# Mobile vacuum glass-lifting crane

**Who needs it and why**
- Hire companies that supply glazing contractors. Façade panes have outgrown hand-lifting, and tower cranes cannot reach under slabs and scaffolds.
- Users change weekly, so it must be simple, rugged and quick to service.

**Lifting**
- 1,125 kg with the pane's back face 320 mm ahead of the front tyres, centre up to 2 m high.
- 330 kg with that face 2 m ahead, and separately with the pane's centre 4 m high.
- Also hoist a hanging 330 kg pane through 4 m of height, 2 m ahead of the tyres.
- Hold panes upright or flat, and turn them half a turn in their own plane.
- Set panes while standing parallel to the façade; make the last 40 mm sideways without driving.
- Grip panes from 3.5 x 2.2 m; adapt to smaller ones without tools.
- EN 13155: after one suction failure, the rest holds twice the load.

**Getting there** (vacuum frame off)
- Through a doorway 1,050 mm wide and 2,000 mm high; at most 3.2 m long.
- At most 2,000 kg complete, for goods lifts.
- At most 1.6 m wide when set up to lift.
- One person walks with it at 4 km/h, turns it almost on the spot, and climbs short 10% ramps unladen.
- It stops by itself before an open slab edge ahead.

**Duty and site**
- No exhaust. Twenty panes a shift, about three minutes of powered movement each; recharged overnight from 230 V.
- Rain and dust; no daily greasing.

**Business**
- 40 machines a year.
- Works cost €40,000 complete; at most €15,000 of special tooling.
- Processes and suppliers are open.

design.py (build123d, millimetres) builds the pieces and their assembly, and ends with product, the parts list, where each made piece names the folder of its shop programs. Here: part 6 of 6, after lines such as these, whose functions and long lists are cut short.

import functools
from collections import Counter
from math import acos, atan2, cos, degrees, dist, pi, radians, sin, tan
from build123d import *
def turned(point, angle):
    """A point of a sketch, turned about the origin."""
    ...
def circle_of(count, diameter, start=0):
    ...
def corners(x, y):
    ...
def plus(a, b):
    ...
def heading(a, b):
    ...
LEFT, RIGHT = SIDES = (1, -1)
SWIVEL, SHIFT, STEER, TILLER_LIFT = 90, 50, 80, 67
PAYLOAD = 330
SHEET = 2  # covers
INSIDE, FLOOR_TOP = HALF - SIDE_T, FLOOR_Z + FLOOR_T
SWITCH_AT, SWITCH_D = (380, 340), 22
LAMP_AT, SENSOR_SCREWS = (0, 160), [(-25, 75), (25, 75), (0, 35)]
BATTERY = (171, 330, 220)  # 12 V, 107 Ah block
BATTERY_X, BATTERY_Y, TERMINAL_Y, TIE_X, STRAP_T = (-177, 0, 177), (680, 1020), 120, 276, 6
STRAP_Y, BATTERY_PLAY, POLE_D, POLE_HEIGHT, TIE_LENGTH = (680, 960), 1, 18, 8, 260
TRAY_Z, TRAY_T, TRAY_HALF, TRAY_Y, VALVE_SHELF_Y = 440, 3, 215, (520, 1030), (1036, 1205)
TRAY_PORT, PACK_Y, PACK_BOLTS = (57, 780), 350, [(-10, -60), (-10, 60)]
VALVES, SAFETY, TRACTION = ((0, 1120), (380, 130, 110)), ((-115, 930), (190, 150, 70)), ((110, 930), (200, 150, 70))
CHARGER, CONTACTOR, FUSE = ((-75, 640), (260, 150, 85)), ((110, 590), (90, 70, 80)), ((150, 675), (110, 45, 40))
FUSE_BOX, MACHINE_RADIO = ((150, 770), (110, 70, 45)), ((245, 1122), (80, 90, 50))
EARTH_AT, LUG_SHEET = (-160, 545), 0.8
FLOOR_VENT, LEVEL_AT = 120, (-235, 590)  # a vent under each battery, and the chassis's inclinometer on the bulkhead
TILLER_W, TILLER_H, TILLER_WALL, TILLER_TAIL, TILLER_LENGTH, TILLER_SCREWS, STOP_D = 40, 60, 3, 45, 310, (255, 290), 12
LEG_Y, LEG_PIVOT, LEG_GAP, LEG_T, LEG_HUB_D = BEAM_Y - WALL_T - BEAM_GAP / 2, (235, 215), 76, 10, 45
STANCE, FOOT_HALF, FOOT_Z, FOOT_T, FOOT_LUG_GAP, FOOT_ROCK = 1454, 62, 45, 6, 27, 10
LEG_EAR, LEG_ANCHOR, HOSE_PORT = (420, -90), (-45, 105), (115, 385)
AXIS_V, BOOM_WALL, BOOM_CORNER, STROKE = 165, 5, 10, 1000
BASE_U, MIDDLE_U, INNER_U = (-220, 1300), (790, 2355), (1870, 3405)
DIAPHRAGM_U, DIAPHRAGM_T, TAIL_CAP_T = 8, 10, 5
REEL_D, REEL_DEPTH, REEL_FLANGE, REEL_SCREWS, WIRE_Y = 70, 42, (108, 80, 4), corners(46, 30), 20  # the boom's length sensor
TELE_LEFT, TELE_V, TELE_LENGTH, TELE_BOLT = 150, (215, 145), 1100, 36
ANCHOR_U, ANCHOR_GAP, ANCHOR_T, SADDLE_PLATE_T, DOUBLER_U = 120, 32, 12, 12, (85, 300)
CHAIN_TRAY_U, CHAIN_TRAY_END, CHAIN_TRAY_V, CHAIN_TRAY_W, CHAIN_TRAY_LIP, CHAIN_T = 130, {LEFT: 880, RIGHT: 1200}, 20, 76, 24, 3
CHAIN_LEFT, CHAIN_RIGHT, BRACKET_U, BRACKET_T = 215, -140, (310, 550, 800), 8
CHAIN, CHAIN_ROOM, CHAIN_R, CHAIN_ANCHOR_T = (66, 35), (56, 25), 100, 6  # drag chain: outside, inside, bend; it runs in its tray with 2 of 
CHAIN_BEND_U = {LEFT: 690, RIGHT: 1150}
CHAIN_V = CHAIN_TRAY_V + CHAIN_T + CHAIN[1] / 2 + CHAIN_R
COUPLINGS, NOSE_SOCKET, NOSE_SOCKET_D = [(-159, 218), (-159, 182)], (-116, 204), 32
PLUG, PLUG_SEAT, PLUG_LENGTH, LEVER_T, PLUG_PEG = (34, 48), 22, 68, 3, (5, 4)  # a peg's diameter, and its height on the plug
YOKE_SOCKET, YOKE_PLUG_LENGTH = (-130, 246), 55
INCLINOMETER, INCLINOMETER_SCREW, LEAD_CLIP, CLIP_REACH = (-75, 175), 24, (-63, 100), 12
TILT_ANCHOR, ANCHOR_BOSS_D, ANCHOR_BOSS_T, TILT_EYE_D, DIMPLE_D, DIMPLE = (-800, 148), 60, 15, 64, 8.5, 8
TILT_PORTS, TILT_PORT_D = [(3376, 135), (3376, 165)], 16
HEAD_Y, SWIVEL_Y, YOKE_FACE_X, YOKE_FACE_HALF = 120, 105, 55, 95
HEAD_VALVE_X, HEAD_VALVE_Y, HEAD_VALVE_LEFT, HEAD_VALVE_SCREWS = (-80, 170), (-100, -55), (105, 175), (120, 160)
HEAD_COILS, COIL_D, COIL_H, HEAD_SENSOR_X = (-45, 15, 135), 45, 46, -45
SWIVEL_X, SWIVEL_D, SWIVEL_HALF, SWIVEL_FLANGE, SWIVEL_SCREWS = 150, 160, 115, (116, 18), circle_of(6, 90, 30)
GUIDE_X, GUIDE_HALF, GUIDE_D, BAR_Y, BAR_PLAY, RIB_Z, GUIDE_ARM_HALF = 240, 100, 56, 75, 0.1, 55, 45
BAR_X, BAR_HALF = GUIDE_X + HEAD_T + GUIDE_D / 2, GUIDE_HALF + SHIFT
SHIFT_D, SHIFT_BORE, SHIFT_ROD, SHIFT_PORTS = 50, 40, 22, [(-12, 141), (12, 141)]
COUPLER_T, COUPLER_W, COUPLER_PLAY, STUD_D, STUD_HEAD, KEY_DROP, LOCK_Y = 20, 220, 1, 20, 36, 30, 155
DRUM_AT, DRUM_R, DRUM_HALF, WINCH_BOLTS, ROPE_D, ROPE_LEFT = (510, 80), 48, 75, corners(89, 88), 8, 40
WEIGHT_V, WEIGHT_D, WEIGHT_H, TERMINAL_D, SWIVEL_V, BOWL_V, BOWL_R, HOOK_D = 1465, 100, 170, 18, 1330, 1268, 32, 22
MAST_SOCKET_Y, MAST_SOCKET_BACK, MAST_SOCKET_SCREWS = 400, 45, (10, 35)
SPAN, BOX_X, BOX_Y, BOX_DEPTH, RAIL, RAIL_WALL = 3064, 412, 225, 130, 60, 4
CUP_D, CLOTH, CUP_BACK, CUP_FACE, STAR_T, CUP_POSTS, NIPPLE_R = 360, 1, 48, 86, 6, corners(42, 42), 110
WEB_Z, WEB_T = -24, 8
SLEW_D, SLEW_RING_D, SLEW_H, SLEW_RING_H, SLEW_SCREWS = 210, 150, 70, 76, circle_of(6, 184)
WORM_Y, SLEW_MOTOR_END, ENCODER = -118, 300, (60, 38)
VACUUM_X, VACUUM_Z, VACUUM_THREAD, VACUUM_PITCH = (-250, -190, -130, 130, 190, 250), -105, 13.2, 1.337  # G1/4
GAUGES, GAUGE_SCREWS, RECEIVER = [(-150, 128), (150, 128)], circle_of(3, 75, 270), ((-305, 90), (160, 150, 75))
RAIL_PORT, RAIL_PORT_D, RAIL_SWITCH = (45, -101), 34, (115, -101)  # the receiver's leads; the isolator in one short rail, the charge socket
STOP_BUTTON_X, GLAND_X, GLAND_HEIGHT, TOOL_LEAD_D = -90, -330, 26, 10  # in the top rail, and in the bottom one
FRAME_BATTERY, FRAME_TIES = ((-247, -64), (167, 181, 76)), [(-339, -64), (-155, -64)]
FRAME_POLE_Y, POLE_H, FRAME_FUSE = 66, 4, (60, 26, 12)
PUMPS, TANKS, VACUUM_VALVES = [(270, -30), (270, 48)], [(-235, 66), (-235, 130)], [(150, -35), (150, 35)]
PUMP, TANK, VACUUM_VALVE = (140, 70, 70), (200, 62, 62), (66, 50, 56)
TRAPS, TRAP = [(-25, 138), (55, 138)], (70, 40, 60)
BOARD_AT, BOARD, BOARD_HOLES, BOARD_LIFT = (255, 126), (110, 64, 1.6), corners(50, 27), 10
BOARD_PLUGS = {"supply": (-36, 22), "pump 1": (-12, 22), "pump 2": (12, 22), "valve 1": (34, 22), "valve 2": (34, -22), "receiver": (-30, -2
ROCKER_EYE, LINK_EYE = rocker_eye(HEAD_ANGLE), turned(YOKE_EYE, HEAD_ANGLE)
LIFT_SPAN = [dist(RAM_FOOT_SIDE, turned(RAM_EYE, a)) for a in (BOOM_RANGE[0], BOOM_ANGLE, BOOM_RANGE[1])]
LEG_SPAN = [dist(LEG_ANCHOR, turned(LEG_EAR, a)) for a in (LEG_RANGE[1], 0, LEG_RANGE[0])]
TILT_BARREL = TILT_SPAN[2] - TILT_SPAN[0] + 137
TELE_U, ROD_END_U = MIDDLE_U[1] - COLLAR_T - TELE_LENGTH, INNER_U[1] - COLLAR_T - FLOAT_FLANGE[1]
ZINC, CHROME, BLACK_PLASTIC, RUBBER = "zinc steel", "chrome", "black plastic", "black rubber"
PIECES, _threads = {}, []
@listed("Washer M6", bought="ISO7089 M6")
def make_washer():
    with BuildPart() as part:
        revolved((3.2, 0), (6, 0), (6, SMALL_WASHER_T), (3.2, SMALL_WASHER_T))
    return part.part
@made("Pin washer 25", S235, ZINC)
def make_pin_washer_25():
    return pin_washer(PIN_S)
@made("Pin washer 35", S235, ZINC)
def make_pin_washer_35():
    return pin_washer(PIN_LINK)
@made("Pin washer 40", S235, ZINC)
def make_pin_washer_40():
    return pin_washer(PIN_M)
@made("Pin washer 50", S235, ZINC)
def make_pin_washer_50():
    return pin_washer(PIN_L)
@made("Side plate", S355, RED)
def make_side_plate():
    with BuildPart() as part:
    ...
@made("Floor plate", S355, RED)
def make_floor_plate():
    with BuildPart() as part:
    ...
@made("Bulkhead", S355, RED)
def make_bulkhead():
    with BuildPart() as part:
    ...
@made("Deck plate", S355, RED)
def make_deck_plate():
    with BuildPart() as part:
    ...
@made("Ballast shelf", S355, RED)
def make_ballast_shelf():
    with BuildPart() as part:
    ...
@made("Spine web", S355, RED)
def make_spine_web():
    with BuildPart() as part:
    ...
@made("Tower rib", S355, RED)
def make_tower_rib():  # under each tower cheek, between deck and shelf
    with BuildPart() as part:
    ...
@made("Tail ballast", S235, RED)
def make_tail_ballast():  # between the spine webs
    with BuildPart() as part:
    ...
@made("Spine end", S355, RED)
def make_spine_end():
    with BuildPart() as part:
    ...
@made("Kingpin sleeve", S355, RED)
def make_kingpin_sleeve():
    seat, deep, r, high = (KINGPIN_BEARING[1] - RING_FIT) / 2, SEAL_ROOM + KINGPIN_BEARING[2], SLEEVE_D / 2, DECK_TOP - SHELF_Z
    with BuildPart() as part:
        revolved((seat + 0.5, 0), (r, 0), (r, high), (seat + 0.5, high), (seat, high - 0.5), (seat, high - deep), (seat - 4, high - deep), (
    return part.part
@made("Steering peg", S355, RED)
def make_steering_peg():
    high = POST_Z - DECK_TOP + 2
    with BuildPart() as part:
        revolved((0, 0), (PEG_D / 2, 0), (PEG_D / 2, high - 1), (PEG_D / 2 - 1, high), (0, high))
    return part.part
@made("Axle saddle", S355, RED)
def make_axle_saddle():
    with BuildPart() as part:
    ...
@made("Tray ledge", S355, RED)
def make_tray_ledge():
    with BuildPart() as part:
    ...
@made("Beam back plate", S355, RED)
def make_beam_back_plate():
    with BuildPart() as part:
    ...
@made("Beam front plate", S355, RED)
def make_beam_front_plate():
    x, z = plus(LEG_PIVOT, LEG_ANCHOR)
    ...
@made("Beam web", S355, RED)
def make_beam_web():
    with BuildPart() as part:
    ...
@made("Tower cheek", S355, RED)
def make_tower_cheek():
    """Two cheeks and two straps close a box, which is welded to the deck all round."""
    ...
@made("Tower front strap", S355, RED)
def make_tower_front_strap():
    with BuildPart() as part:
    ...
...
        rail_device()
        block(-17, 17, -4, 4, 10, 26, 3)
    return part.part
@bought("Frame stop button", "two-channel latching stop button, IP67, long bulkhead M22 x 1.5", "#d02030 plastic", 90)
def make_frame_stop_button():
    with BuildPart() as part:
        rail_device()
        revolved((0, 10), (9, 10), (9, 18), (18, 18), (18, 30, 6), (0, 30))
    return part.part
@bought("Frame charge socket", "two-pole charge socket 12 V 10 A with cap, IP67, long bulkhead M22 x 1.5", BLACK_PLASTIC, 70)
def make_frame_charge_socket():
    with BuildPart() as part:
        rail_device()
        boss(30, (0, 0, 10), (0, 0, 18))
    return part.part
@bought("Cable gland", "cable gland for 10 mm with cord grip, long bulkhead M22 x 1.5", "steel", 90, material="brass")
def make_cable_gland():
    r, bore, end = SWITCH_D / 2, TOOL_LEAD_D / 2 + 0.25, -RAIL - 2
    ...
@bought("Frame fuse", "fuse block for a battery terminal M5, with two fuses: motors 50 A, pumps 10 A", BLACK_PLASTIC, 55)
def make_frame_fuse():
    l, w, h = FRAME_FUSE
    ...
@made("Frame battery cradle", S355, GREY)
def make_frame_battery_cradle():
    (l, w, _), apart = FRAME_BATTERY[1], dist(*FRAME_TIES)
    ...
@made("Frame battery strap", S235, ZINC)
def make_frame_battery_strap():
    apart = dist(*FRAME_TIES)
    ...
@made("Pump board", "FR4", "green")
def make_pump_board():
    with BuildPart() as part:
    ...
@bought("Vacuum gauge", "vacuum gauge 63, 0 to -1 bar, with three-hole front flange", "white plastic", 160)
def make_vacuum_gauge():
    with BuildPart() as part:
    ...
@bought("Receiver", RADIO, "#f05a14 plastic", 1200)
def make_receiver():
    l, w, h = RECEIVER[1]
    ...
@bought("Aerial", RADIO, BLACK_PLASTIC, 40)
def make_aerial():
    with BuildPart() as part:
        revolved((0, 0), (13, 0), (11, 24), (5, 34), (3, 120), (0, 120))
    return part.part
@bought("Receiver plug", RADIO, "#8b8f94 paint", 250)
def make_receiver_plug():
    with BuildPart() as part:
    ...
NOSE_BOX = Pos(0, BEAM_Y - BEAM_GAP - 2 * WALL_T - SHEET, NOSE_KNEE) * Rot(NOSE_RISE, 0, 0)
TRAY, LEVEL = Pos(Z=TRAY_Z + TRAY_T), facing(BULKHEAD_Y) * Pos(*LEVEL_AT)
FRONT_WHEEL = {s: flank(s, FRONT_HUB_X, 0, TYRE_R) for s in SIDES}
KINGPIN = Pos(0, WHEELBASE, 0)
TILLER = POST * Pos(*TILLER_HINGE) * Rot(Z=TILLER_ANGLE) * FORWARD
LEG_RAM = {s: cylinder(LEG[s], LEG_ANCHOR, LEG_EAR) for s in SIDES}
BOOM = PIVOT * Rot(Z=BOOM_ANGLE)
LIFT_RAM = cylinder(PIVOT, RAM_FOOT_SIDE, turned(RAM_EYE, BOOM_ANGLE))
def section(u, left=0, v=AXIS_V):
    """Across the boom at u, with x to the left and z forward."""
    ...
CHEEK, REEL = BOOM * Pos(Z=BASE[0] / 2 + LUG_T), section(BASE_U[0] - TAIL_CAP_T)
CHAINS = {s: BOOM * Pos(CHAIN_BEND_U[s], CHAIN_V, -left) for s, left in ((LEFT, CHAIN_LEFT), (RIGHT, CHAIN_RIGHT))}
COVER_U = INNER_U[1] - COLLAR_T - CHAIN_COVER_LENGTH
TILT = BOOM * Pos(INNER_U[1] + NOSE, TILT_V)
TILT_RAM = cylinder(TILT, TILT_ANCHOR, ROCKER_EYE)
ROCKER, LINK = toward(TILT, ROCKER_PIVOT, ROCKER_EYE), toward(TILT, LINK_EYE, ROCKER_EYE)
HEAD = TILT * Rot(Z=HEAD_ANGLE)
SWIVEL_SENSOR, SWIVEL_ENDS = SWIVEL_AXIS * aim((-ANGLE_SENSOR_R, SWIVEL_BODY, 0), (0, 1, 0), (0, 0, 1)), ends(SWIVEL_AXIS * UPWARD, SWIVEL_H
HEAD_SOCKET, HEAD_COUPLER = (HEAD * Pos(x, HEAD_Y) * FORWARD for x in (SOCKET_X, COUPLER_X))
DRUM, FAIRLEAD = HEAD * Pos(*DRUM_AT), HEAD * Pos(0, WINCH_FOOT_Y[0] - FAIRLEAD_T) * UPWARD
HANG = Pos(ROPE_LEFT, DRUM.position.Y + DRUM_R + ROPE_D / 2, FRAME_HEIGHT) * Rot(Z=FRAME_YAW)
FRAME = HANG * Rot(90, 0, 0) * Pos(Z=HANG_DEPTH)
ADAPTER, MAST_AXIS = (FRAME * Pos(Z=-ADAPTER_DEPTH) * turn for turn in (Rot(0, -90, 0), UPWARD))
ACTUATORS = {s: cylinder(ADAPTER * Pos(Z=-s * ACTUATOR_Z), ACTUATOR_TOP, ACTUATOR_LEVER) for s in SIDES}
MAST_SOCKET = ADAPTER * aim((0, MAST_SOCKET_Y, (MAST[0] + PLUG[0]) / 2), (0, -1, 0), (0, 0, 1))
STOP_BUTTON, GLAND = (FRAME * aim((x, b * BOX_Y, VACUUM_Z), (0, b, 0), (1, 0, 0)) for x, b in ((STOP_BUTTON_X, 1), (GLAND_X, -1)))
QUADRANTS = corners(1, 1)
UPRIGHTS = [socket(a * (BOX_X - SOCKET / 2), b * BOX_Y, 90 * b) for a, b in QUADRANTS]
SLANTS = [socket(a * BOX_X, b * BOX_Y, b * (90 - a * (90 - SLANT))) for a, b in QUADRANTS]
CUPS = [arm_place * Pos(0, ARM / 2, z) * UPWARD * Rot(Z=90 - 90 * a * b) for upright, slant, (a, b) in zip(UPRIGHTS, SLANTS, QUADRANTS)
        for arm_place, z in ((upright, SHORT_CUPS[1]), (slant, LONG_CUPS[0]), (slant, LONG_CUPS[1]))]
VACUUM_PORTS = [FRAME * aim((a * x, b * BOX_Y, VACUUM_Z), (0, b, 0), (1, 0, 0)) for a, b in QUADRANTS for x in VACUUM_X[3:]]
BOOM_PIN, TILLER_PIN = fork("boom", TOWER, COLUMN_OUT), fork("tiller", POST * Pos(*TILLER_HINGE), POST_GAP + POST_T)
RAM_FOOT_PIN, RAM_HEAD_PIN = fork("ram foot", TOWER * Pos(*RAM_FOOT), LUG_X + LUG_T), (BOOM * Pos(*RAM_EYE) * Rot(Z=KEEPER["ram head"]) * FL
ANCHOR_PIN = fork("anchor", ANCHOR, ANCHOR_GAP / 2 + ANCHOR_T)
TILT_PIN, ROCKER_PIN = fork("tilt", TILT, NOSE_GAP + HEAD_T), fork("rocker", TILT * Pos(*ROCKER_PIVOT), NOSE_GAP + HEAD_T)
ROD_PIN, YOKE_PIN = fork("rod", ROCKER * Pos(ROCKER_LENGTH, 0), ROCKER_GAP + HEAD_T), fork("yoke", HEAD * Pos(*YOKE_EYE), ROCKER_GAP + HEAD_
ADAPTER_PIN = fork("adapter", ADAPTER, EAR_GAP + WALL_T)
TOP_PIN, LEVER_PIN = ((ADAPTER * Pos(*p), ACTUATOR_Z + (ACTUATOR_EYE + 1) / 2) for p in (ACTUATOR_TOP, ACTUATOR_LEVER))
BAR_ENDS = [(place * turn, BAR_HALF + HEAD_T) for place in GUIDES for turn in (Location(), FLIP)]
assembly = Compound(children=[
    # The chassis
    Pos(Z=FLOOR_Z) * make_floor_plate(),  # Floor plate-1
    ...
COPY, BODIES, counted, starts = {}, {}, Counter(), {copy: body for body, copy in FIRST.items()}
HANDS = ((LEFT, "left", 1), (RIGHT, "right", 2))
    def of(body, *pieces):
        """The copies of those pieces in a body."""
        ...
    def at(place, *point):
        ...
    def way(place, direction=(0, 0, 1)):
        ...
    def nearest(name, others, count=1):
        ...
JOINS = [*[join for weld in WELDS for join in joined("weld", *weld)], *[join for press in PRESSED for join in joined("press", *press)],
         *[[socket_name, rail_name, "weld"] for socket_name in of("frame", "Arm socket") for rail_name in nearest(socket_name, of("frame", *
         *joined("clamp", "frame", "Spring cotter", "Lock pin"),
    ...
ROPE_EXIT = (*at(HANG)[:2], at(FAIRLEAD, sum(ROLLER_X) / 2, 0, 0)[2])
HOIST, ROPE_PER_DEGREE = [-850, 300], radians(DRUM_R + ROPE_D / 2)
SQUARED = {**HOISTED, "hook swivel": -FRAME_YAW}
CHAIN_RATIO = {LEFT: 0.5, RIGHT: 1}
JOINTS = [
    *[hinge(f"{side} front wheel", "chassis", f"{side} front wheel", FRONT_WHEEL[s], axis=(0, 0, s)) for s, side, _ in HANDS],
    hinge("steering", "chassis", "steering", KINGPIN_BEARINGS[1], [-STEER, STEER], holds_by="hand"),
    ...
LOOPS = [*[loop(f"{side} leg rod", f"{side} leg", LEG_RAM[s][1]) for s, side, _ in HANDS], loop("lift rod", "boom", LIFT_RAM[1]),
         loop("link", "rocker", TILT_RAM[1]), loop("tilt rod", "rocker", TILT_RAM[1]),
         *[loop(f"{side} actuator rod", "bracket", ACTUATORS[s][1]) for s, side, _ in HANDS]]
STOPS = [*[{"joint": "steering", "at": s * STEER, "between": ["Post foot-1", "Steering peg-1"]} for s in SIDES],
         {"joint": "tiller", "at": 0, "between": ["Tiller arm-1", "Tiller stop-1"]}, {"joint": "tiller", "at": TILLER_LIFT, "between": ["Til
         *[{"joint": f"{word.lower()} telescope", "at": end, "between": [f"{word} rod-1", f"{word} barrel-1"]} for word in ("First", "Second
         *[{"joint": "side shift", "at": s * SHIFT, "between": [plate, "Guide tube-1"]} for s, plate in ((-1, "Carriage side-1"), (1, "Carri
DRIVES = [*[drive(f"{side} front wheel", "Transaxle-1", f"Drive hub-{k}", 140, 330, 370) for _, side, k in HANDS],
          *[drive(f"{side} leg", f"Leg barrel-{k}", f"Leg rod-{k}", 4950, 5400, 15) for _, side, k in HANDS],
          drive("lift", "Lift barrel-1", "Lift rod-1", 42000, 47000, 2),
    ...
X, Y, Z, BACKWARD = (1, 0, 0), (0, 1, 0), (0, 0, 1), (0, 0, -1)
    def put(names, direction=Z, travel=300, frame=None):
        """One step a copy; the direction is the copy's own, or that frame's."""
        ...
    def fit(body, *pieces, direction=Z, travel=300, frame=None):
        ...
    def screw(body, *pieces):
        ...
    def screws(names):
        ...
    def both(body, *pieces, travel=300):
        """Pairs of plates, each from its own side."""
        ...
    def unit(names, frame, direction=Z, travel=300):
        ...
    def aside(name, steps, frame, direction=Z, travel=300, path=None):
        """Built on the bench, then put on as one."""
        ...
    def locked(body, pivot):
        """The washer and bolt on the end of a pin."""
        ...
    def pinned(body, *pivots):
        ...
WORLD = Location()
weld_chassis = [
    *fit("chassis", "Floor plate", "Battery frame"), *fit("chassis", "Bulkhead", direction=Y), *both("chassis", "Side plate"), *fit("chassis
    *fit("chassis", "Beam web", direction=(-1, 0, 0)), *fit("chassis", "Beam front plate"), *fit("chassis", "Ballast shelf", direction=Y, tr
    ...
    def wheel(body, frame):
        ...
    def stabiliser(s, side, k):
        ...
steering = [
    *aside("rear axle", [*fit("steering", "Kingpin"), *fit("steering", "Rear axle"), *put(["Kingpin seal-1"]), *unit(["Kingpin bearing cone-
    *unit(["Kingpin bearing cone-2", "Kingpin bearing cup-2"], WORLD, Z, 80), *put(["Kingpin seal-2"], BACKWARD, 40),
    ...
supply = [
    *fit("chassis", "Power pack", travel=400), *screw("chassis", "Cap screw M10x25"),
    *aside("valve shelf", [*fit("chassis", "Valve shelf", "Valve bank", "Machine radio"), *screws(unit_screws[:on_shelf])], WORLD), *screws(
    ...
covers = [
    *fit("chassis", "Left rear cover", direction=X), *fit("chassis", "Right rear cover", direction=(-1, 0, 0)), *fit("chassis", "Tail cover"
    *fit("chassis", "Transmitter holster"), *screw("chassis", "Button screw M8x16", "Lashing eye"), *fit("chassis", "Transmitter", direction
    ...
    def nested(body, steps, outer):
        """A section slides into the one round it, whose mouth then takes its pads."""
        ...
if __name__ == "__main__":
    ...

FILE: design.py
    boom = [
        *fit("boom", "Base tube", "Base collar"), *fit("boom", "Tail cap", direction=BACKWARD), *both("boom", "Boom cheek", "Ram head lug"), *fit("boom", "Boom hub"),
        *fit("boom", "Anchor doubler", direction=BACKWARD), *fit("boom", "Lifting eye", "Anchor lug", direction=Y), *fit("boom", "Left tray bracket", "Right tray bracket", direction=X),
        *fit("boom", "Short chain tray", "Chain tray", "Chain anchor", direction=Y), *fit("boom", "Length sensor", direction=BACKWARD), *screw("boom", "Button screw M5x10"),
        *screw("boom", "Bush 50"), *fit("boom", "Inclinometer", "Lead clip"), *screw("boom", "Cap screw M5x16"), *nested("middle", fit("middle", "Middle tube", "Collar doubler", "Middle collar") + fit("middle", "Middle diaphragm", direction=BACKWARD), "boom"),
        *unit(["First barrel-1", "First valve-1", "First rod-1"], BOOM, BACKWARD), *pinned("boom", ANCHOR_PIN),
        *unit(["Second barrel-1", "Second valve-1", "Second rod-1"], BOOM, (-1, 0, 0), 1200), *screw("middle", "Cap screw M12x40"),
        *fit("middle", "Barrel saddle", direction=(0, -1, 0), travel=100), *screw("middle", "Hex bolt M12x30"), *fit("middle", "Telescope pipe", direction=Y, travel=50),
        *nested("inner", [*fit("inner", "Inner tube", "Inner collar", "Anchor boss"), *fit("inner", "Inner diaphragm", direction=BACKWARD), *fit("inner", "Mouth liner", direction=Y),
                          *fit("inner", "Nose plate", direction=X), *fit("inner", "Nose bridge", direction=Y),
                          *fit("inner", "Chain cover", direction=(0, -1, 0)), *fit("inner", "Chain anchor", direction=Y), *screw("inner", "Short bush 40"),
                          {**unit(["Tilt barrel-1", "Tilt rod-1"], BOOM, X, 900)[0], "turn": {"at": at(TILT_RAM[0]), "axis": way(TILT), "angle": -heading(TILT_ANCHOR, ROCKER_EYE)}},
                          *fit("tilt barrel", "Tilt anchor pin", "Set screw M8x20", travel=120),
                          *unit(["Nose socket-1", "Tool plug-1"], BOOM, X, 130), *screw("inner", "Quick coupling", "Yoke socket", "Grommet 5"), *fit("inner", "Rod sleeve", travel=30)], "middle"),
        *screw("inner", "Hex bolt M16x60"), *[{"put": [f"Drag chain-{k}"], "path": [way(BOOM, (0, CHAIN_TRAY_LIP, 0)), way(BOOM, (0, 0, -200 * s))]} for s, _, k in HANDS]]
    head = [
        *aside("rocker", [*fit("rocker", "Rocker hub"), *both("rocker", "Rocker plate"), *screw("rocker", "Bush 35")], ROCKER, (-1, 0, 0)), *pinned("inner", ROCKER_PIN),
        *aside("yoke", [*fit("yoke", "Yoke hub"), *both("yoke", "Yoke plate"), *fit("yoke", "Yoke face"), *screw("yoke", "Bush 40", "Yoke dowel"),
                        *unit(["Swivel housing-1", "Swivel shaft-1"], HEAD, X), *screw("yoke", "Cap screw M12x35"), *fit("yoke", "Angle sensor", travel=40), *screw("yoke", "Cap screw M5x14"),
                        *aside("guide", [*fit("guide", "Guide back"), *fit("guide", "Guide arm", direction=(-1, 0, 0)), *fit("guide", "Open guide rib", "Closed guide rib", direction=X),
                                         *fit("guide", "Guide tube"), *screw("guide", "Bush 40")], HEAD, X),
                        *fit("guide", "Swivel shim", travel=130, frame=HEAD), *screw("guide", "Cap screw M12x30"),
                        *aside("link", [*fit("link", "Link hub"), *both("link", "Link plate"), *screw("link", "Bush 35")], LINK, X), *pinned("yoke", YOKE_PIN)], TILT, X, 500),
        *pinned("inner", TILT_PIN), *pinned("rocker", ROD_PIN),
        *aside("head valve", [*fit("yoke", "Head valve", "Inclinometer"), *screw("yoke", "Cartridge valve", "Cap screw M5x16")], HEAD, (0, -1, 0), 120), *screw("yoke", "Cap screw M6x60"),
        *unit(["Shift barrel-1", "Shift rod-1"], HEAD), *screw("guide", "Hex bolt M12x30"),
        *aside("carriage", [*put(["Keyhole plate-1"]), *both("carriage", "Carriage side"), *fit("carriage", "Carriage roof", "Roof boss")], HEAD, X),
        *fit("carriage", "Guide bar", travel=360), *[step for end in BAR_ENDS for step in locked("carriage", end)], *screw("carriage", "Hex bolt M12x30")]
    KEYED = [(0, KEY_DROP, 0), (0, 0, 200)]
    winch = [
        *aside("winch", [*put(["Coupler plate-2"]), *fit("carriage", "Coupler stud", direction=BACKWARD, travel=50), *fit("carriage", "Winch cheek", direction=X), *fit("carriage", "Winch foot"),
                         *fit("carriage", "Fairlead", direction=BACKWARD), *both("carriage", "Fairlead gusset", travel=50),
                         *[step for k in (1, 2) for step in unit([f"Roller axle-{k}", f"Rope roller-{k}"], FAIRLEAD, BACKWARD, 60)], *screw("carriage", "Cap screw M8x50"),
                         *unit(["Winch frame-1", "Winch gearbox-1", "Winch drum-1"], HEAD, X), *screw("carriage", "Cap screw M10x25"),
                         *fit("carriage", "Winch hood", direction=X), *screw("carriage", "Button screw M6x14")], HEAD_COUPLER, path=KEYED),
        *screw("carriage", "Locking plunger")]

    def cup(k):
        name = lambda piece: f"{piece}-{k}"
        steps = [*put([name("Cup star")]), *screws([name("Hex bolt M12x90")]), *unit([name("Cup back"), name("Cup pad")], CUPS[k - 1], Z, 100),
                 *screws(nearest(name("Cup star"), of("frame", "Cap screw M8x16"), 4))]
        return [*aside(f"cup {k}", steps, FRAME, Z, 150), *put([name("Cup knob")], Z, 60), *put([name("Cup cover")], Z, 100)]

    def arms(k):
        sleeves, ties = of("frame", "Cup sleeve"), of("frame", "Button screw M6x8")[8 * k:8 * k + 8]
        return [*aside(f"short arm {k + 1}", put([f"Short arm-{k + 1}", sleeves[3 * k], sleeves[len(CUPS) + k]], Z, 80) + screws(ties[:4]), UPRIGHTS[k]),
                *aside(f"long arm {k + 1}", put([f"Long arm-{k + 1}", *sleeves[3 * k + 1:3 * k + 3]], Z, 80) + screws(ties[4:]), SLANTS[k])]

    frame = [
        *fit("frame", "Frame web", "Frame battery cradle"), *fit("frame", "Top rail", "Long rail", "Short rail", direction=X), *fit("frame", "Arm socket", "Slant socket"), *fit("frame", "Tie lug"), *fit("frame", "Grommet 4", travel=12),
        *unit(["Slew housing-1", "Slew encoder-1", "Slew ring-1"], FRAME, BACKWARD), *screw("frame", "Cap screw M10x25"),
        *fit("frame", "Vacuum pump", "Vacuum tank", "Water trap", "Vacuum valve"),
        *aside("frame battery", [*fit("frame", "Frame battery", "Frame fuse"), *screw("frame", "Cap screw M5x20")], FRAME, BACKWARD), *fit("frame", "Frame battery strap"),
        *screw("frame", "Cap screw M5x16", "Cap screw M5x90", "Board standoff"),
        *fit("frame", "Pump board"), *screw("frame", "Cap screw M3x6", "Vacuum coupling", "Frame isolator", "Frame charge socket", "Frame stop button", "Cable gland", "Panel standoff"), *fit("frame", "Back filler", direction=BACKWARD),
        *aside("frame coupler", [*put(["Coupler plate-3"]), *fit("bracket", "Coupler stud", direction=BACKWARD, travel=50), *fit("bracket", "Frame hub")], FRAME, BACKWARD),
        *fit("bracket", "Front disc"), *screw("bracket", "Cap screw M10x120"), *fit("frame", "Front panel"), *screw("frame", "Button screw M5x8"),
        *aside("back panel", [*fit("frame", "Back panel", "Vacuum gauge"), *screw("frame", "Button screw M4x8", "Nut M4"),
                              *unit(["Receiver-1", "Aerial-1", "Receiver plug-1"], FRAME, BACKWARD), *screw("frame", "Cap screw M5x10")], FRAME, path=[(0, 0, -15), (0, 2 * BOX_Y, 0)]),
        *screw("frame", "Button screw M4x6"),
        *[step for k in range(len(QUADRANTS)) for step in arms(k)], *fit("frame", "Arm plug"), *fit("frame", "Lock pin", travel=90), *fit("frame", "Spring cotter", direction=X, travel=40),
        *[step for k in range(1, len(CUPS) + 1) for step in cup(k)]]
    adapter = [
        *fit("mast", "Mast", "Mast jib", "Mast cap", "Lifting bow", "Mast hub"), *both("mast", "Actuator lug"), *fit("mast", "Actuator roof", direction=(-1, 0, 0)), *screw("mast", "Bush 25"),
        *unit(["Mast socket-1", "Tool plug-2"], ADAPTER, Z, 60), *screw("mast", "Cap screw M5x40"),
        *aside("bracket", [*put(["Keyhole plate-2"]), *fit("bracket", "Adapter ear", "Handle web", direction=(-1, 0, 0)), *fit("bracket", "Handle stem"),
                           *fit("bracket", "Handle bar", direction=(0, -1, 0)), *fit("bracket", "Handle plug", travel=30), *aside("frame", frame, FRAME, path=KEYED), *screw("bracket", "Locking plunger")], ADAPTER, (0, -1, 0)),
        *pinned("bracket", ADAPTER_PIN), *[step for s, _, k in HANDS for step in unit([f"Actuator body-{k}", f"Actuator rod-{k}"], ADAPTER, (0, 0, -s))],
        *pinned("mast", TOP_PIN), *pinned("bracket", LEVER_PIN)]
    ORDER = [
        *weld_chassis, *[step for hand in HANDS for step in stabiliser(*hand)], *unit(["Transaxle-1", "Drive hub-1", "Drive hub-2"], WORLD, BACKWARD), *screw("chassis", "Hex bolt M12x35"),
        *fit("chassis", "Ballast block", direction=Y, travel=500), *screw("chassis", "Hex bolt M16x40"), *steering,
        *[step for s, side, _ in HANDS for step in wheel(f"{side} front wheel", FRONT_WHEEL[s])], *supply, *covers,
        *aside("boom", boom, WORLD, Z, 500), *pinned("chassis", BOOM_PIN),
        *unit(["Lift barrel-1", "Lift rod-1"], WORLD, (0, -1, 0)), *pinned("chassis", RAM_FOOT_PIN), *pinned("boom", RAM_HEAD_PIN), *head, *winch,
        *unit(["Rope terminal-1", "Hook-1", "Hook latch-1"], WORLD, X), *fit("rope end", "Hook weight"),  # threaded on the rope before the terminal is swaged
        *aside("adapter", adapter, FRAME, path=[(0, 12, 0), (0, 22, 24), (0, 10, 36), (0, 0, 200)])]

    # ------------------------------------------------------------ Cables and hoses
    def on(body, place, *points):
        return [(body, Vector(at(place, *point))) for point in points]

    def fixed(*points):
        return on("chassis", WORLD, *points)

    def along_boom(body, *points):
        """Points as (u, v, left)."""
        return on(body, BOOM, *[(u, v, -left) for u, v, left in points])

    def rounded(corners_, radius):
        """Body, point and direction at both ends of every bend; a short leg is shared between its two bends."""
        points = [point for _, point in corners_]
        ways = [(b - a).normalized() for a, b in zip(points, points[1:])]
        halves = [0, *[tan(radians(a.get_angle(b)) / 2) for a, b in zip(ways, ways[1:])], 0]
        room = [0.98 * (b - a).length / (p + q or 1) for a, b, p, q in zip(points, points[1:], halves, halves[1:])]
        marks = [(*corners_[0], ways[0])]
        for k, (body, point) in enumerate(corners_[1:-1], 1):
            setback = halves[k] * min(radius, room[k - 1], room[k])
            marks += [(body, point - ways[k - 1] * setback, ways[k - 1]), (body, point + ways[k] * setback, ways[k])]
        return [*marks, (*corners_[-1], ways[-1])]

    def beside(line, gap):
        """A line of corners, moved to its right."""
        rights = [Vector(turned((1, 0), heading(a, b) - 90)) for a, b in zip(line, line[1:])]
        return [tuple(Vector(p) + (a + b) * (gap / (1 + a.dot(b))))[:2] for p, a, b in zip(line, rights[:1] + rights, rights + rights[-1:])]

    def cable(d, finish, marks):
        return {"d": d, "finish": finish, "through": [[body, [round(c, 2) for c in point], [round(c, 4) for c in direction]] for body, point, direction in marks]}

    def lead(d, *stretches, finish=RUBBER, radius=None):
        return cable(d, finish, rounded([corner for stretch in stretches for corner in stretch], radius or 5 * d))

    def coiled(d, finish, r, pitch, *stretches, tail=70):
        """A helix round the route, which opens out from straight tails."""
        marks = rounded([corner for stretch in stretches for corner in stretch], 100)
        guide = Edge.make_spline([m[1] for m in marks], [m[2] for m in marks])
        steps, normal, phase, points = round(6 * guide.length / pitch), Vector(3, 5, 7), 0, []
        for k in range(steps + 1):
            way_on, from_end = guide % (k / steps), min(k, steps - k) * pitch / 6
            swell = sin(pi / 2 * min(max(from_end - tail, 0) / 140, 1)) ** 2
            normal, phase = (normal - way_on * normal.dot(way_on)).normalized(), phase + swell * pi / 3
            points.append(guide @ (k / steps) + (normal * cos(phase) + way_on.cross(normal) * sin(phase)) * (r * swell))
        ways = [marks[0][2], *[(b - a).normalized() for a, b in zip(points, points[2:])], marks[-1][2]]
        return cable(d, finish, [(min(marks, key=lambda m: (m[1] - point).length)[0], point, direction) for point, direction in zip(points, ways)])

    # Machine, 24 V, 321 Ah: three pairs of batteries, 300 A fuse, main switch, main contactor (50 mm2 leads). The traction controller's minus stud is the common return.
    #   Traction controller, 250 A: drive motor (2 kW, 200 A peak), its speed sensor, and the brake output (1.5 A).
    #   Starter relay on the power pack, switched by the safety controller: pump motor (3 kW, 190 A). One of pump, winch and travel runs at a time.
    #   Fuse box, 100 A: a plus and a minus lead of 25 mm2 up the boom to the nose socket, for the relay in the winch and the hoist motor (1.5 kW, 95 A).
    #   The safety controller closes the box's relay only while the coding contacts read the winch, so the socket's two big poles are dead when it is open or holds the frame's plug.
    #   Fuse box, 20 A, ahead of the contactor: safety controller, for the valve bank's sixteen coils (1.2 A each), contactor coil and warning lamp. Its twelve-core lead ends in
    #   the yoke socket, for the three diverter coils (1.2 A each), the head's inclinometer and the swivel's angle sensor. Its six-core lead ends in the nose socket,
    #   for the winch's relay and limit switches, and for the coding contacts that tell which tool is plugged in.
    #   One CAN lead, with 24 V, runs to the chassis's inclinometer, another to the boom's and from its second socket on to the length sensor.
    #   Load limiter: from the chassis's slope both ways, the boom's angle and length, the head's pitch and swivel and the lift ram's pressure it works out the load
    #   and where it hangs, with side shift and steering taken at their worst. It stops every move, travel too, that goes further past one of these limits:
    #   - the load chart: 1,125 kg with the boom in and up to 2.4 m high, 330 kg with it out at any angle, and 19 kN m at most at the base section's mouth;
    #   - forward, 80% of tipping. Winch and adapter count as load, so on the hook it stops the rated 330 kg short of full reach with the boom low;
    #   - sideways, 5 degrees of cross slope in hand, with the spacer taken as fitted up to 330 kg. On a level floor with the legs up, this limit alone would let 1,125 kg swivel 90 degrees with the boom level and 45 with it at 30;
    #   - 2,750 N m about the swivel, and the room that keeps the head clear of the hood and the swivelled carriage clear of the boom and the nose's couplings;
    #   - contact: every pane over 330 kg is taken for 3.5 x 2.2 m, and kept clear of the machine.
    #   Travel is held to 4 km/h, and to 2 with a pane, so that the machine stops within the edge sensor's sight.
    #   With a load on the winch the tilt follows the lift, and holds the head between 8 degrees down and 6 up, where the rope touches neither roller.
    #   A leg counts as set when its pressure switch has closed and its end-of-stroke switch has not.
    #   Stop: both channels of the tiller's button, or of the transmitter's, drop the contactor, and the brakes close. The frame's motors run only while its radio
    #   hears the safety controller's enable, so the same buttons stop them; the frame's radio sends back its own button, the frame's turn for the contact limit, and the vacuum, without which nothing lifts.
    #   Fuse box, 40 A, ahead of the main switch: charger, 230 V 4 A in and 24 V 30 A out. The inlet's earth has its own stud on the tray.
    # Hydraulics, 250 bar, 6 l/min: power pack, valve bank, then two hoses to each cylinder. The head's pair comes through the quick couplings
    #   to the diverter valves on the yoke, which feed two hoses to the swivel and two, in a slack loop under its axis, to the side shift.
    # Vacuum frame, 12 V, 18 Ah: a fuse of 50 A for the motors (6 mm2 leads) and one of 10 A for the pumps and the charge socket, each through its own pole of the isolator.
    #   The receiver's 40 A outputs drive the slewing motor (31 A peak) or, through the coiled lead and its plug, the two tilt actuators (36 A together); its stop relays
    #   and the frame's stop button cut them, and leave the pumps running. It reads the slew encoder, and through the coiled lead the actuators' stroke sensors.
    #   Rotation ends at 180 degrees each way, by the encoder and again by its end switches. On the hook, the rope of a plumb pane lies in the long arms' sweep:
    #   between 45 and 135 degrees either way the frame turns only with the adapter at 0 or more, and it comes back to plumb only outside that range or at 90.
    #   The pump board (8 A fuse) switches two pumps (2.5 A) and two valves (0.4 A), reads the vacuum switches, and lights the receiver's vacuum lamp.
    #   At -0.8 bar either circuit's six cups hold 23 kN in shear, twice the rated load.
    RED_LEAD, RED_HOSE, GREEN_HOSE = "#b01818 rubber", "#c8202c plastic", "#1f9a4e plastic"
    POLE_Z, UNDER_TRAY, TRAY_TOP = FLOOR_TOP + BATTERY[2] + POLE_HEIGHT, TRAY_Z - 14, TRAY_Z + TRAY_T
    PLUS_Y, MINUS_Y = BATTERY_Y[0] - TERMINAL_Y, BATTERY_Y[1] + TERMINAL_Y
    (switch_y, switch_z), PORT_Y, PORT_X = SWITCH_AT, VALVES[0][1] + 35, TRAY_PORT[0]

    def top(unit, x, y, rise=None):
        """A terminal on top of a unit, measured from its centre, and the point above it."""
        (cx, cy), size = unit
        return [(cx + x, cy + y, z) for z in (TRAY_TOP + size[2], rise) if z]

    def bridge(d, first, second, z, finish=RUBBER):
        return lead(d, fixed(*top(*first, z), *top(*second, z)[::-1]), finish=finish)

    power = [
        *[lead(12, fixed((x, BATTERY_Y[0] + TERMINAL_Y, POLE_Z), (x, BATTERY_Y[1] - TERMINAL_Y, POLE_Z))) for x in BATTERY_X],
        *[lead(12, fixed((x, y, POLE_Z), (0, y, POLE_Z)), finish=finish) for x in BATTERY_X[::2] for y, finish in ((PLUS_Y, RED_LEAD), (MINUS_Y, RUBBER))],
        lead(12, fixed((BATTERY_X[2], PLUS_Y, POLE_Z), (BATTERY_X[2], 465, POLE_Z), (250, 465, 466), (250, FUSE[0][1], 466), (FUSE[0][0] + FUSE[1][0] / 2, FUSE[0][1], 466)), finish=RED_LEAD),
        lead(12, fixed((276, switch_y, switch_z + SWITCH_D / 2), (276, switch_y, 550), *top(FUSE, -35, 0, 550)[::-1]), finish=RED_LEAD),
        lead(12, fixed((276, switch_y + SWITCH_D / 2, switch_z), (276, 490, switch_z), (276, 490, 500), (130, 490, 500), (130, 555, 500)), finish=RED_LEAD),
        bridge(12, (CONTACTOR, -30, 20), (TRACTION, -30, -50), 570, RED_LEAD), bridge(10, (CONTACTOR, 28, 20), (FUSE_BOX, -12, -20), 580, RED_LEAD),
        bridge(6, (CONTACTOR, 38, -15), (FUSE_BOX, 10, -20), 595, RED_LEAD), bridge(6, (FUSE, 40, 0), (FUSE_BOX, 40, -20), 515, RED_LEAD),
        bridge(6, (FUSE_BOX, -35, 20), (SAFETY, 80, -60), 540, RED_LEAD), bridge(6, (CHARGER, 120, 60), (FUSE_BOX, -40, -10), 555, RED_LEAD),
        lead(12, fixed((90, 555, 500), (90, 480, 500), (-135, PACK_Y, 500), (-135, PACK_Y, FLOOR_TOP + 215)), finish=RED_LEAD),
        lead(12, fixed((BATTERY_X[2], MINUS_Y, POLE_Z), (PORT_X + 8, 1040, UNDER_TRAY), (PORT_X + 8, 790, UNDER_TRAY), (PORT_X + 8, 790, 502), (PORT_X + 8, 855, 502))),
        lead(12, fixed((BATTERY_X[0], MINUS_Y, POLE_Z), (-80, 1070, UNDER_TRAY), (-80, PACK_Y, UNDER_TRAY), (-80, PACK_Y, FLOOR_TOP + 170))),
        lead(18, fixed(*top(TRACTION, 80, -40, 615), (200, 300, 615), (0, 60, 585), (0, 60, 467.5)), finish="#e07018 rubber"),
        lead(6, fixed(*top(TRACTION, 55, -40, 630), (-180, 60, 605), (-180, 60, 450))),
        lead(9, fixed((-276, switch_y, switch_z + SWITCH_D / 2), (-276, switch_y, 480), (-190, 500, 480), (-190, 565, 480))),
        lead(4, fixed((-276, switch_y + SWITCH_D / 2, switch_z), (-276, 440, switch_z), (EARTH_AT[0], 470, TRAY_TOP + 3.4), (EARTH_AT[0], EARTH_AT[1] - 18, TRAY_TOP + 3.4)), finish="#9cc020 rubber"),
        lead(6, fixed((PORT_X - 12, 715, 470), (PORT_X - 12, 755, 470), (PORT_X - 12, 755, UNDER_TRAY), (PORT_X - 12, 1080, UNDER_TRAY), (0, MINUS_Y - POLE_D / 2, POLE_Z - 2)))]
    sensor_x, reel_u = INCLINOMETER[0], BASE_U[0] - TAIL_CAP_T - REEL_FLANGE[2] - 4.5
    signals = [
        lead(9, fixed((-20, SAFETY[0][1], 480), (10, SAFETY[0][1], 480))), lead(14, fixed((SAFETY[0][0], 1005, 480), (SAFETY[0][0], 1055, 480))),
        lead(6, fixed((-60, 1005, 470), (-60, 1035, 470), (MACHINE_RADIO[0][0], 1035, 470), (MACHINE_RADIO[0][0], 1077, 470))),
        bridge(6, (SAFETY, 65, -60), (CONTACTOR, -5, 20), 605), bridge(5, (SAFETY, 80, -45), (FUSE_BOX, -15, 25), 552),
        lead(5, fixed(*top(SAFETY, -60, -60, 600), (-155, PACK_Y + 15, 600), (-155, PACK_Y + 15, FLOOR_TOP + 215))),
        lead(5, fixed(*top(SAFETY, 45, 50, 690), (120, 1160, 690), (120, 1275, 700)), on("lift barrel", LIFT_RAM[0], (152, 84, -120), (152, 84, -30))),
        lead(6, fixed(*top(SAFETY, -85, -40, 570), (-230, -60, 560), (-200, -100, 440), (0, -130, 393), (0, -240, 393)), on("chassis", NOSE_BOX, (0, 90, -26))),
        lead(4, fixed(*top(SAFETY, -73, -40, 585), (-215, -50, 570), (-185, -120, 440), (0, -140, 410), (0, -215, 410), (0, -215, 450)), on("chassis", NOSE_BOX, (*LAMP_AT, -12))),
        lead(9, fixed(*top(SAFETY, 15, 50, 670), (-40, 1180, 680), (-40, 1380, 670)), on("steering", KINGPIN, (-10, -52, 700), (0, -52, 860), (0, 110, 880)), on("tiller", TILLER, (0, 20, -70), (0, 20, TILLER_LENGTH - 75))),
        lead(6, fixed(*top(SAFETY, -15, 50, 680), (-60, 1180, 690), (-60, 1440, 680), (-80, 1560, 950)), on("boom", CHEEK, (sensor_x, -70, 11), (sensor_x, INCLINOMETER[1] - 20, 11))),
        lead(5, on("boom", CHEEK, (sensor_x, INCLINOMETER[1] + 20, 11), (sensor_x, INCLINOMETER[1] + 45, 11), (reel_u, AXIS_V + 55, 11)), along_boom("boom", (reel_u, AXIS_V, -70), (reel_u, AXIS_V, -REEL_D / 2))),
        lead(5, fixed(*top(SAFETY, -75, 50, LEVEL_AT[1]), (LEVEL_AT[0], 1100, LEVEL_AT[1])), on("chassis", LEVEL, (0, 0, 22))),
        lead(1, on("boom", REEL, (0, WIRE_Y, REEL_DEPTH)), on("inner", section(INNER_U[0]), (0, WIRE_Y, DIAPHRAGM_U)), finish="steel")]

    # The loops at the trays' ends, as (u, v). With the boom right down the left one is 55 over the lid; the right one is turned up, to stay 15 over it
    UNDER_BRACKETS, ON_TRAY = CHAIN_TRAY_V - 42, CHAIN_V - CHAIN_R
    TRAY_LOOPS = {LEFT: [(700, UNDER_BRACKETS), (880, -70), (985, -70), (985, ON_TRAY)],
                  RIGHT: [(830, UNDER_BRACKETS), (1205, 7), (1345, 30), (1345, 122), (1255, 122), (1240, ON_TRAY)]}

    def in_chain(s, d, across, layer, start, *tail, finish=RUBBER):
        """Up between the columns, forward under a tray, back through its anchor, and round the drag chain; across and layer give its place in the chain."""
        left, r = {LEFT: CHAIN_LEFT, RIGHT: CHAIN_RIGHT}[s] + across, CHAIN_R - layer
        lane, chain, (body, end) = s * (110 - layer), BODY_OF_CHAIN[s], CHAIN_END[s]
        run = beside([(430, UNDER_BRACKETS), *TRAY_LOOPS[s], (CHAIN_TRAY_END[s] - CHAIN_ANCHOR_T, ON_TRAY)], layer)
        rise = [*fixed(*start, (lane, 1215 + across, 720 - across), (lane, 1220 + 1.2 * across, 860)), *along_boom("boom", (200 - across, across - 70, lane), *[(u, v, left) for u, v in run])]
        bend = [(chain, Vector(at(CHAINS[s], *turned((r, 0), a), -across)), Vector(way(BOOM, (*turned((0, -1), a), 0)))) for a in range(270, 89, -45)]
        return cable(d, finish, rounded(rise, 95) + bend + rounded(along_boom(body, (end, CHAIN_V + r, left)) + [corner for stretch in tail for corner in stretch], 3 * d))

    def from_valve(x):
        return top(VALVES, x, PORT_Y - VALVES[0][1], 620)

    def to_leg(s, side, d, out, up, ahead, end):
        """Out through the beam, and in a slack loop under the nose box to the back of the holding valve."""
        x, y, height = s * (HOSE_PORT[0] + out), VALVES[0][1] + 3 * out, HOSE_PORT[1] + up
        return lead(d, fixed((s * VALVES[1][0] / 2, y, 530 + up), (s * (272 + out), y, 530 + up), (s * (272 + out), 700, 600 + up), (s * (262 + out), 60, 560 + up), (s * HOSE_PORT[0] + s * 1.4 * out, -130, height + up / 2),
                             (x, -190, height), (x, LEG_Y - ahead, height)),
                    on(f"{side} leg barrel", LEG_RAM[s][0], (0, 60, s * ahead), (end, sum(LEG_VALVE_Y) / 2, s * ahead)), radius=32)

    nose, high, nose_pins = INNER_U[1], CHAIN_V + CHAIN_R, [plus(NOSE_SOCKET, p) for p in circle_of(3, 13, 150)]
    BODY_OF_CHAIN, CHAIN_END = {s: f"{side} chain" for s, side, _ in HANDS}, {LEFT: ("middle", TELE_U - SADDLE_PLATE_T), RIGHT: ("inner", COVER_U)}
    lift_end, leg_end = LIFT_SPAN[2] - LIFT_SPAN[0] + 97, LEG_SPAN[2] - LEG_SPAN[0] + 67
    hoses = [
        *[lead(16, fixed((s * 12, PACK_Y - 40, FLOOR_TOP + 190), (s * 12, PACK_Y - 40, 655), (s * 245, 500, 655), (s * 245, 1040, 655), *top(VALVES, s * 178, 35, 655)[::-1])) for s in SIDES],
        *[to_leg(s, side, *each) for s, side, _ in HANDS for each in ((10, 5.2, -1, -19, 85), (10, -5.2, -1, 19, 85), (4, 0, 8, 0, 70))],
        *[lead(8, on(f"{side} leg barrel", LEG_RAM[s][0], (150, 60, 19), (195, 60, 19), (leg_end - 35, 60, 0), (leg_end - 10, 60, 0)), finish="steel") for s, side, _ in HANDS],
        *[lead(14, fixed(*from_valve(s * 150), (s * 110, 1275, 700)), on("lift barrel", LIFT_RAM[0], (125, 70, -s * 110), (125, 70, -s * 30))) for s in SIDES],
        lead(14, on("lift barrel", LIFT_RAM[0], (160, 70, 0), (lift_end - 12, 70, 0))),
        *[lead(CHAIN[0] / 2, along_boom(body, (u, v, left + k * CHAIN[0] / 4)), along_boom(BODY_OF_CHAIN[s], (CHAIN_BEND_U[s], v, left + k * CHAIN[0] / 4)), finish=BLACK_PLASTIC)
          for s, left in ((LEFT, CHAIN_LEFT), (RIGHT, CHAIN_RIGHT)) for k in SIDES for body, u, v in (("boom", CHAIN_TRAY_END[s] - CHAIN_ANCHOR_T, ON_TRAY), (*CHAIN_END[s], high))],
        *[in_chain(LEFT, 12, across, 0, from_valve(95 + across), along_boom("middle", (u - 50, high, CHAIN_LEFT + across), (u, high + 20, CHAIN_LEFT + across), (u, high + 20, TELE_LEFT + 24)))
          for across, u in ((6.5, TELE_U + 110), (19.5, TELE_U + 130))],
        *[in_chain(LEFT, 12, across, 0, from_valve(95 + across), along_boom("middle", (u, high, CHAIN_LEFT + across), (u, TELE_V[1] + 24, CHAIN_LEFT + across - 5)))
          for across, u in ((-19.5, TELE_U + 55), (-6.5, TELE_U + 75))],
        *[in_chain(RIGHT, 12, across, -5.5, from_valve(across - 95), along_boom("inner", (nose - 300, high + 5.5, CHAIN_RIGHT + across), (nose - 130, v, left), (nose - 45, v, left)))
          for across, (left, v) in zip((-6.5, -19.5), COUPLINGS)],
        *[in_chain(RIGHT, 8, across, -5.5, from_valve(across - 95), along_boom("inner", (nose - 480, high + 5.5, CHAIN_RIGHT + across), (nose - 230, v, -110), (u, v, -110), (u, v, -24)),
                   on("tilt barrel", TILT_RAM[0], (TILT_BARREL + 30, y, 26), (TILT_BARREL, y, 26))) for across, (u, v), y in zip((19.5, 6.5), TILT_PORTS, (-12, 12))],
        *[in_chain(RIGHT, d, across, 6, start, along_boom("inner", (nose - 300, high - 6, CHAIN_RIGHT + across), (nose - 130, v, left), (nose - 30, v, left)), finish=finish)
          for d, across, start, (left, v), finish in zip((10, 10, 9, 6), (-12, 0, 12, 22),
                                                         ([*top(FUSE_BOX, 30, 15, 705), (-106, 1150, 700)], [*top(TRACTION, -80, 50, 690), (-94, 1100, 690)], top(SAFETY, -40, 50, 660), top(SAFETY, -28, 50, 645)),
                                                         (*nose_pins[:2], YOKE_SOCKET, nose_pins[2]), (RED_LEAD, RUBBER, RUBBER, RUBBER))]]
    valve_y, valve_z, inboard = sum(HEAD_VALVE_Y) / 2, -sum(HEAD_VALVE_LEFT) / 2, -HEAD_VALVE_LEFT[0]

    head_loops = [
        *[lead(14, along_boom("inner", (nose + 115, v, left), (nose + 200, v, left)), on("inner", HEAD, (-80, -30, 200 - 16 * k), (-175 + 14 * k, -150, 170 - 16 * k), (-105 + 8 * k, -295 + 16 * k, 105 - 16 * k)),
               on("yoke", HEAD, (32 - 22 * k, -265 + 10 * k, 10 - 16 * k), (32 - 22 * k, -190, valve_z), (32 - 22 * k, HEAD_VALVE_Y[0], valve_z)), radius=75) for k, (left, v) in enumerate(COUPLINGS)],
        *[lead(19, along_boom("inner", (nose + 115, v, left), (nose + 140, v, left)), finish="steel") for left, v in COUPLINGS],  # ferrules
        *[lead(10, on("yoke", HEAD, (96, y, inboard), (96, y, z - 10), (83, -38, z), (83, SWIVEL_Y - SWIVEL_HALF + SWIVEL_FLANGE[1] + 0.5, z))) for y, z in ((valve_y + 8, -30), (valve_y - 8, -16))],
        *[lead(10, on("yoke", HEAD, (x, valve_y, inboard), (x, valve_y, -55), (x, -210, -55), (x + 10, -210, 35)),
               on("guide", HEAD, (back - 20, -110, 70), (back, -40, z - RIB_Z), (back, HEAD_Y + y, z - RIB_Z), (BAR_X - 21, HEAD_Y + y, z - RIB_Z))) for x, back, (y, z) in zip((155, 140), (229, 217), SHIFT_PORTS)],
        lead(8, along_boom("inner", *[(nose + u, *YOKE_SOCKET[::-1]) for u in (YOKE_PLUG_LENGTH, 120)], (nose + 120, 232, -89), (nose + 110, 150, -89), (nose + 70, 40, NOSE_SOCKET[0])), on("inner", HEAD, (-120, -190, 70)),
             on("yoke", HEAD, (-140, -160, -120), (-140, -25, valve_z), (HEAD_COILS[0] - COIL_D / 2, -25, valve_z)), radius=60),
        *[lead(5, on("yoke", HEAD, *[(x, -35, valve_z - out) for x, out in ((a + 6, 45), (a + 6, 70), (b - 6, 70), (b - 6, 45))])) for a, b in zip(HEAD_COILS, HEAD_COILS[1:])],
        lead(5, on("yoke", HEAD, *[(HEAD_SENSOR_X - 6, y, valve_z - out) for y, out in ((-35, 45), (-35, 70), (HEAD_VALVE_Y[0] - 14, 70), (HEAD_VALVE_Y[0] - 14, 20))])),
        lead(5, on("yoke", SWIVEL_SENSOR, (-13, 0, 16), (-58, 0, 16)),
             on("yoke", HEAD, (76, 60, -62), (75, 15, -84), (75, -25, -100), (75, -48, -125), (75, -48, -215), *[(HEAD_SENSOR_X + 6, HEAD_VALVE_Y[0] - 14, valve_z - out) for out in (75, 20)])),
        lead(40, along_boom("inner", (nose + PLUG_SEAT + PLUG_LENGTH, *NOSE_SOCKET[::-1]), (nose + 300, NOSE_SOCKET[1], -135)), on("inner", HEAD, (0, -160, 145)),
             on("carriage", HEAD, (180, -350, 165), (360, -335, 200), (370, -35, 200)), on("carriage", DRUM, (-50, -36, 200)), radius=140),
        cable(ROPE_D, "steel", [("carriage", Vector(at(DRUM)) + (ROPE_LEFT, DRUM_R + ROPE_D / 2, 0), BACKWARD), ("carriage", ROPE_EXIT, BACKWARD)]),
        cable(ROPE_D, "steel", [("carriage", ROPE_EXIT, BACKWARD), ("rope end", at(HANG, 0, 0, WEIGHT_V + WEIGHT_H), BACKWARD)])]

    def in_frame(*points):
        return on("frame", FRAME, *points)

    def header(name, lift):
        x, y = BOARD_PLUGS[name]
        return (BOARD_AT[0] + x, BOARD_AT[1] - y, lift), (BOARD_AT[0] + x, BOARD_AT[1] - y, WEB_Z - BOARD_LIFT - BOARD[2])

    LANE, OUTER_LANE, VALVE_BACK, TANK_BACK = -110, -121, WEB_Z - VACUUM_VALVE[2], WEB_Z - TANK[2] - 4
    vacuum, manifolds = [], [[plus(centre, (x, y)) for y in (-10, 10) for x in (-20, 0, 20)] for centre in VACUUM_VALVES]
    for k, (cup_place, (a, b)) in enumerate(zip(CUPS, [quadrant for quadrant in QUADRANTS for _ in range(3)])):
        rank = (0, 2, 1)[k % 3]  # of its coupling, from the middle
        port, x, circuit = VACUUM_PORTS[k - k % 3 + rank], a * VACUUM_X[3 + rank], (a * b > 0) == (rank == 1)
        colour, outlet = (RED_HOSE, GREEN_HOSE)[circuit], manifolds[circuit].pop()
        between = in_frame(*[[], [(a * 480, b * 420, -165), (a * 830, b * 650, -70)], [(a * 420, b * 345, -125)]][rank])
        vacuum += [coiled(7, colour, 30, (56, 80, 66)[rank], on("frame", port, (0, 0, 50), (0, 0, 120)), between, on("frame", cup_place, (NIPPLE_R, 0, -(110, 60, 90)[rank]), (NIPPLE_R, 0, CUP_BACK - 24))),
                   lead(7, on("frame", port, (0, 0, -RAIL - 8)), in_frame((x, b * (122 - 8 * rank), LANE), *[(60, b * (108 - 8 * rank), LANE)] * (a < 0), (*outlet, LANE), (*outlet, VALVE_BACK)), finish=colour)]
    gland = plus(RECEIVER[0], (-72, -RECEIVER[1][0] / 2 - 52)) + (-BOX_DEPTH - SHEET - 38,)

    def from_receiver(k):
        """From the receiver's plug, round the rail and in through its port, where three thin leads lie between three thick ones."""
        y, z = (circle_of(3, 13, 90) + circle_of(3, 20, 30))[k]
        port = (RAIL_PORT[0] + y, RAIL_PORT[1] + z)
        return in_frame(plus(gland, (0, y, z)), plus(gland, (-95, y, z)), (gland[0] - 95, *port), (RAIL - BOX_X + 12, *port))

    def at_isolator(y, z, reach):
        return [(RAIL - BOX_X + x, RAIL_SWITCH[0] + y, RAIL_SWITCH[1] + z) for x in (reach, 2)]

    def service_coil(x, y):
        """Five turns of spring hose behind a gauge, which pay out 600 as the back panel slides off."""
        return [(x + dx, y + dy, -98 + 2.3 * k) for k, (dx, dy) in enumerate(corners(21, 21) * 5)]

    fuse_x, pole_y, pole_z = FRAME_BATTERY[0][0] + FRAME_BATTERY[1][0] / 2 + POLE_H + 6, FRAME_BATTERY[0][1] - FRAME_POLE_Y, WEB_Z - FRAME_BATTERY[1][2] / 2
    plant = [
        *[lead(7, in_frame((x + dx, y, WEB_Z - TRAP[2]), (x + dx, y, OUTER_LANE), (100, 72 + dx / 3, OUTER_LANE), (*port[:2], OUTER_LANE), port), finish=colour)
          for (x, y), pump, valve, colour in zip(TRAPS, PUMPS, VACUUM_VALVES, (RED_HOSE, GREEN_HOSE))
          for dx, port in ((-18, (*valve, VALVE_BACK)), (18, (pump[0] - 50, pump[1], WEB_Z - PUMP[2])))],
        *[lead(6, in_frame((125, valve[1], VALVE_BACK), (125, valve[1], OUTER_LANE), (70, s * 88, OUTER_LANE), (-110, s * 80, OUTER_LANE), (-210, 75, OUTER_LANE), (-240, tank[1], OUTER_LANE), (-240, tank[1], TANK_BACK)), finish=colour)
          for s, valve, tank, colour in zip((-1, 1), VACUUM_VALVES, TANKS, (RED_HOSE, GREEN_HOSE))],
        # Each gauge is piped from the side of its case to the cups' side of its circuit's valve
        lead(4, in_frame((GAUGES[0][0] + 31.5, GAUGES[0][1], -121), (-76, GAUGES[0][1], -112), *service_coil(-97, 133)[:-1], (-70, 111.5, -32), (170, 111.5, -32), (170, 60, -32)), finish=GREEN_HOSE),
        lead(4, in_frame((GAUGES[1][0], GAUGES[1][1] - 31.5, -121), (GAUGES[1][0] + 16, 75, -112), (190, 100, -104), *service_coil(145, 112), (192, 70, -45), (192, 8, -42), (170, -10, -40)), finish=RED_HOSE),
        lead(7, in_frame((fuse_x - 6, pole_y, pole_z), (fuse_x + 28, pole_y, pole_z), (fuse_x + 28, -35, pole_z), (fuse_x + 6, -35, pole_z))),
        lead(11, in_frame((fuse_x + 3, -20, pole_z - FRAME_FUSE[1] / 2), (fuse_x + 3, -20, -120), (-260, RAIL_SWITCH[0] - 25, -114), *at_isolator(0, -5, 55)), finish=RED_LEAD),
        lead(6, in_frame((fuse_x + 3, -35, pole_z - FRAME_FUSE[1] / 2), (fuse_x + 3, -35, -108), (-270, RAIL_SWITCH[0] - 45, -106), *at_isolator(-8, -2, 40)), finish=RED_LEAD),
        lead(11, from_receiver(1), in_frame((-295, RAIL_PORT[0] - 5.6, RAIL_PORT[1] - 3), *at_isolator(-3, 4, 52)), finish=RED_LEAD),
        lead(6, in_frame(*at_isolator(7, 0, 60)[::-1], (-200, 84, -108), (-60, 100, -108), (170, 92, OUTER_LANE), *header("supply", OUTER_LANE)), finish=RED_LEAD),
        lead(11, from_receiver(2), in_frame((-280, 48, -116), (-150, 20, OUTER_LANE), (-60, -100, OUTER_LANE), (220, WORM_Y, -124), (262, WORM_Y, -93))),
        lead(6, from_receiver(5), in_frame((-200, 50, OUTER_LANE), (-60, 92, OUTER_LANE), (205, 80, OUTER_LANE), *header("receiver", OUTER_LANE))),
        lead(5, from_receiver(4), in_frame((-280, 40, -106), (-140, 30, -104), (-70, -88, -104), *[(SLEW_MOTOR_END + 15, y, z) for y, z in ((-88, -112), (WORM_Y, WEB_Z - (SLEW_H + ENCODER[0]) / 2))])),
        lead(5, from_receiver(3), in_frame((-280, 58, -100), (-130, 70, -104), (STOP_BUTTON_X, 110, VACUUM_Z)), on("frame", STOP_BUTTON, (0, 0, -RAIL - 2))),
        lead(5, in_frame((fuse_x + 3, -50, pole_z - FRAME_FUSE[1] / 2), (fuse_x + 3, -50, -90), (-115, -60, -112), (-100, -140, -112), (290, -140, -112), *[(-x, -y, z) for x, y, z in at_isolator(0, 0, 25)]), finish=RED_LEAD),
        lead(TOOL_LEAD_D, from_receiver(0), in_frame((-295, RAIL_PORT[0], -100), (-295, -10, -118), (GLAND_X, -115, -116)), on("frame", GLAND, (0, 0, -RAIL - 25), (0, 0, GLAND_HEIGHT))),
        *[lead(5, in_frame((x + 40, y, WEB_Z - 67), (x + 40, y, LANE - 4), *header(f"pump {k}", LANE - 4))) for k, (x, y) in enumerate(PUMPS, 1)],
        *[lead(5, in_frame((x + 26, y + 18, VALVE_BACK), (x + 26, y + 18, -102), *header(f"valve {k}", -102))) for k, (x, y) in enumerate(VACUUM_VALVES, 1)],
        coiled(TOOL_LEAD_D, RUBBER, 34, 50, on("frame", GLAND, (0, 0, GLAND_HEIGHT), (0, 0, GLAND_HEIGHT + 70)), in_frame((GLAND_X, -BOX_Y - 70, -300)),
               on("mast", FRAME, (-220, 20, -340)), on("mast", MAST_SOCKET, *[(0, 0, PLUG_SEAT + PLUG_LENGTH + z) for z in (90, 0)]), tail=110),
        lead(8, on("mast", MAST_SOCKET, (0, 0, -MAST_SOCKET_BACK), (0, 0, -MAST_SOCKET_BACK - 45)), on("right actuator", ACTUATORS[RIGHT][0], (350, 0, 32), (262, 0, 32))),
        lead(8, on("left actuator", ACTUATORS[LEFT][0], (262, 31, 0), (560, 40, 0)), on("right actuator", ACTUATORS[RIGHT][0], (560, 40, 0), (262, 31, 0)), radius=70)]
    CABLES = [*power, *signals, *hoses, *head_loops, *vacuum, *plant]

    def pose(seconds, **joints):
        return {"move": {name.replace("_", " "): value for name, value in joints.items()}, "seconds": seconds}

    product = {
        "name": "Glazing robot 1125 with winch and vacuum frame",
        "yearly": 40,
        "pieces": PIECES,
        "bodies": BODIES,
        "joins": JOINS,
        "joints": JOINTS,
        "loops": LOOPS,
        "stops": STOPS,
        "couples": [{"follows": "hoist", "drive": "winch", "ratio": ROPE_PER_DEGREE, "drum": "Winch drum-1"},
                    *[{"follows": f"{side} chain", "drive": f"{word} telescope", "ratio": CHAIN_RATIO[s], "cable": True} for (s, side, _), word in zip(HANDS, ("first", "second"))]],
        "rolls": {"along": (0, -1, 0), "wheels": [[f"{side} {end} wheel", *of(f"{side} {end} wheel", "Tyre")] for end in ("front", "rear") for _, side, _ in HANDS]},
        "drives": DRIVES,
        "tools": [{"on": "Frame web-1", "at": at(FRAME, 0, 0, CUP_FACE), "payload_kg": PAYLOAD}],
        "carries": [{"on": ["Frame web-1"], "newtons": round(PAYLOAD * 9.81)}],
        "cables": CABLES,
        "order": ORDER,
        "show": [pose(1.3, **SQUARED),
                 pose(1.2, adapter_tilt=50, rotation=90, swivel=15, side_shift=SHIFT),
                 pose(1.2, adapter_tilt=0, rotation=0, swivel=0, side_shift=-SHIFT, lift=-12, tilt=12),
                 pose(1.1, first_telescope=-220, second_telescope=-220, side_shift=0, left_leg=70, right_leg=70),
                 pose(1.2, roll=-500, lift=-4, tilt=4, tiller=20)],
        "spec": {"grams": 1578000, "volts": 24, "size": [STANCE, None, None]},
    }
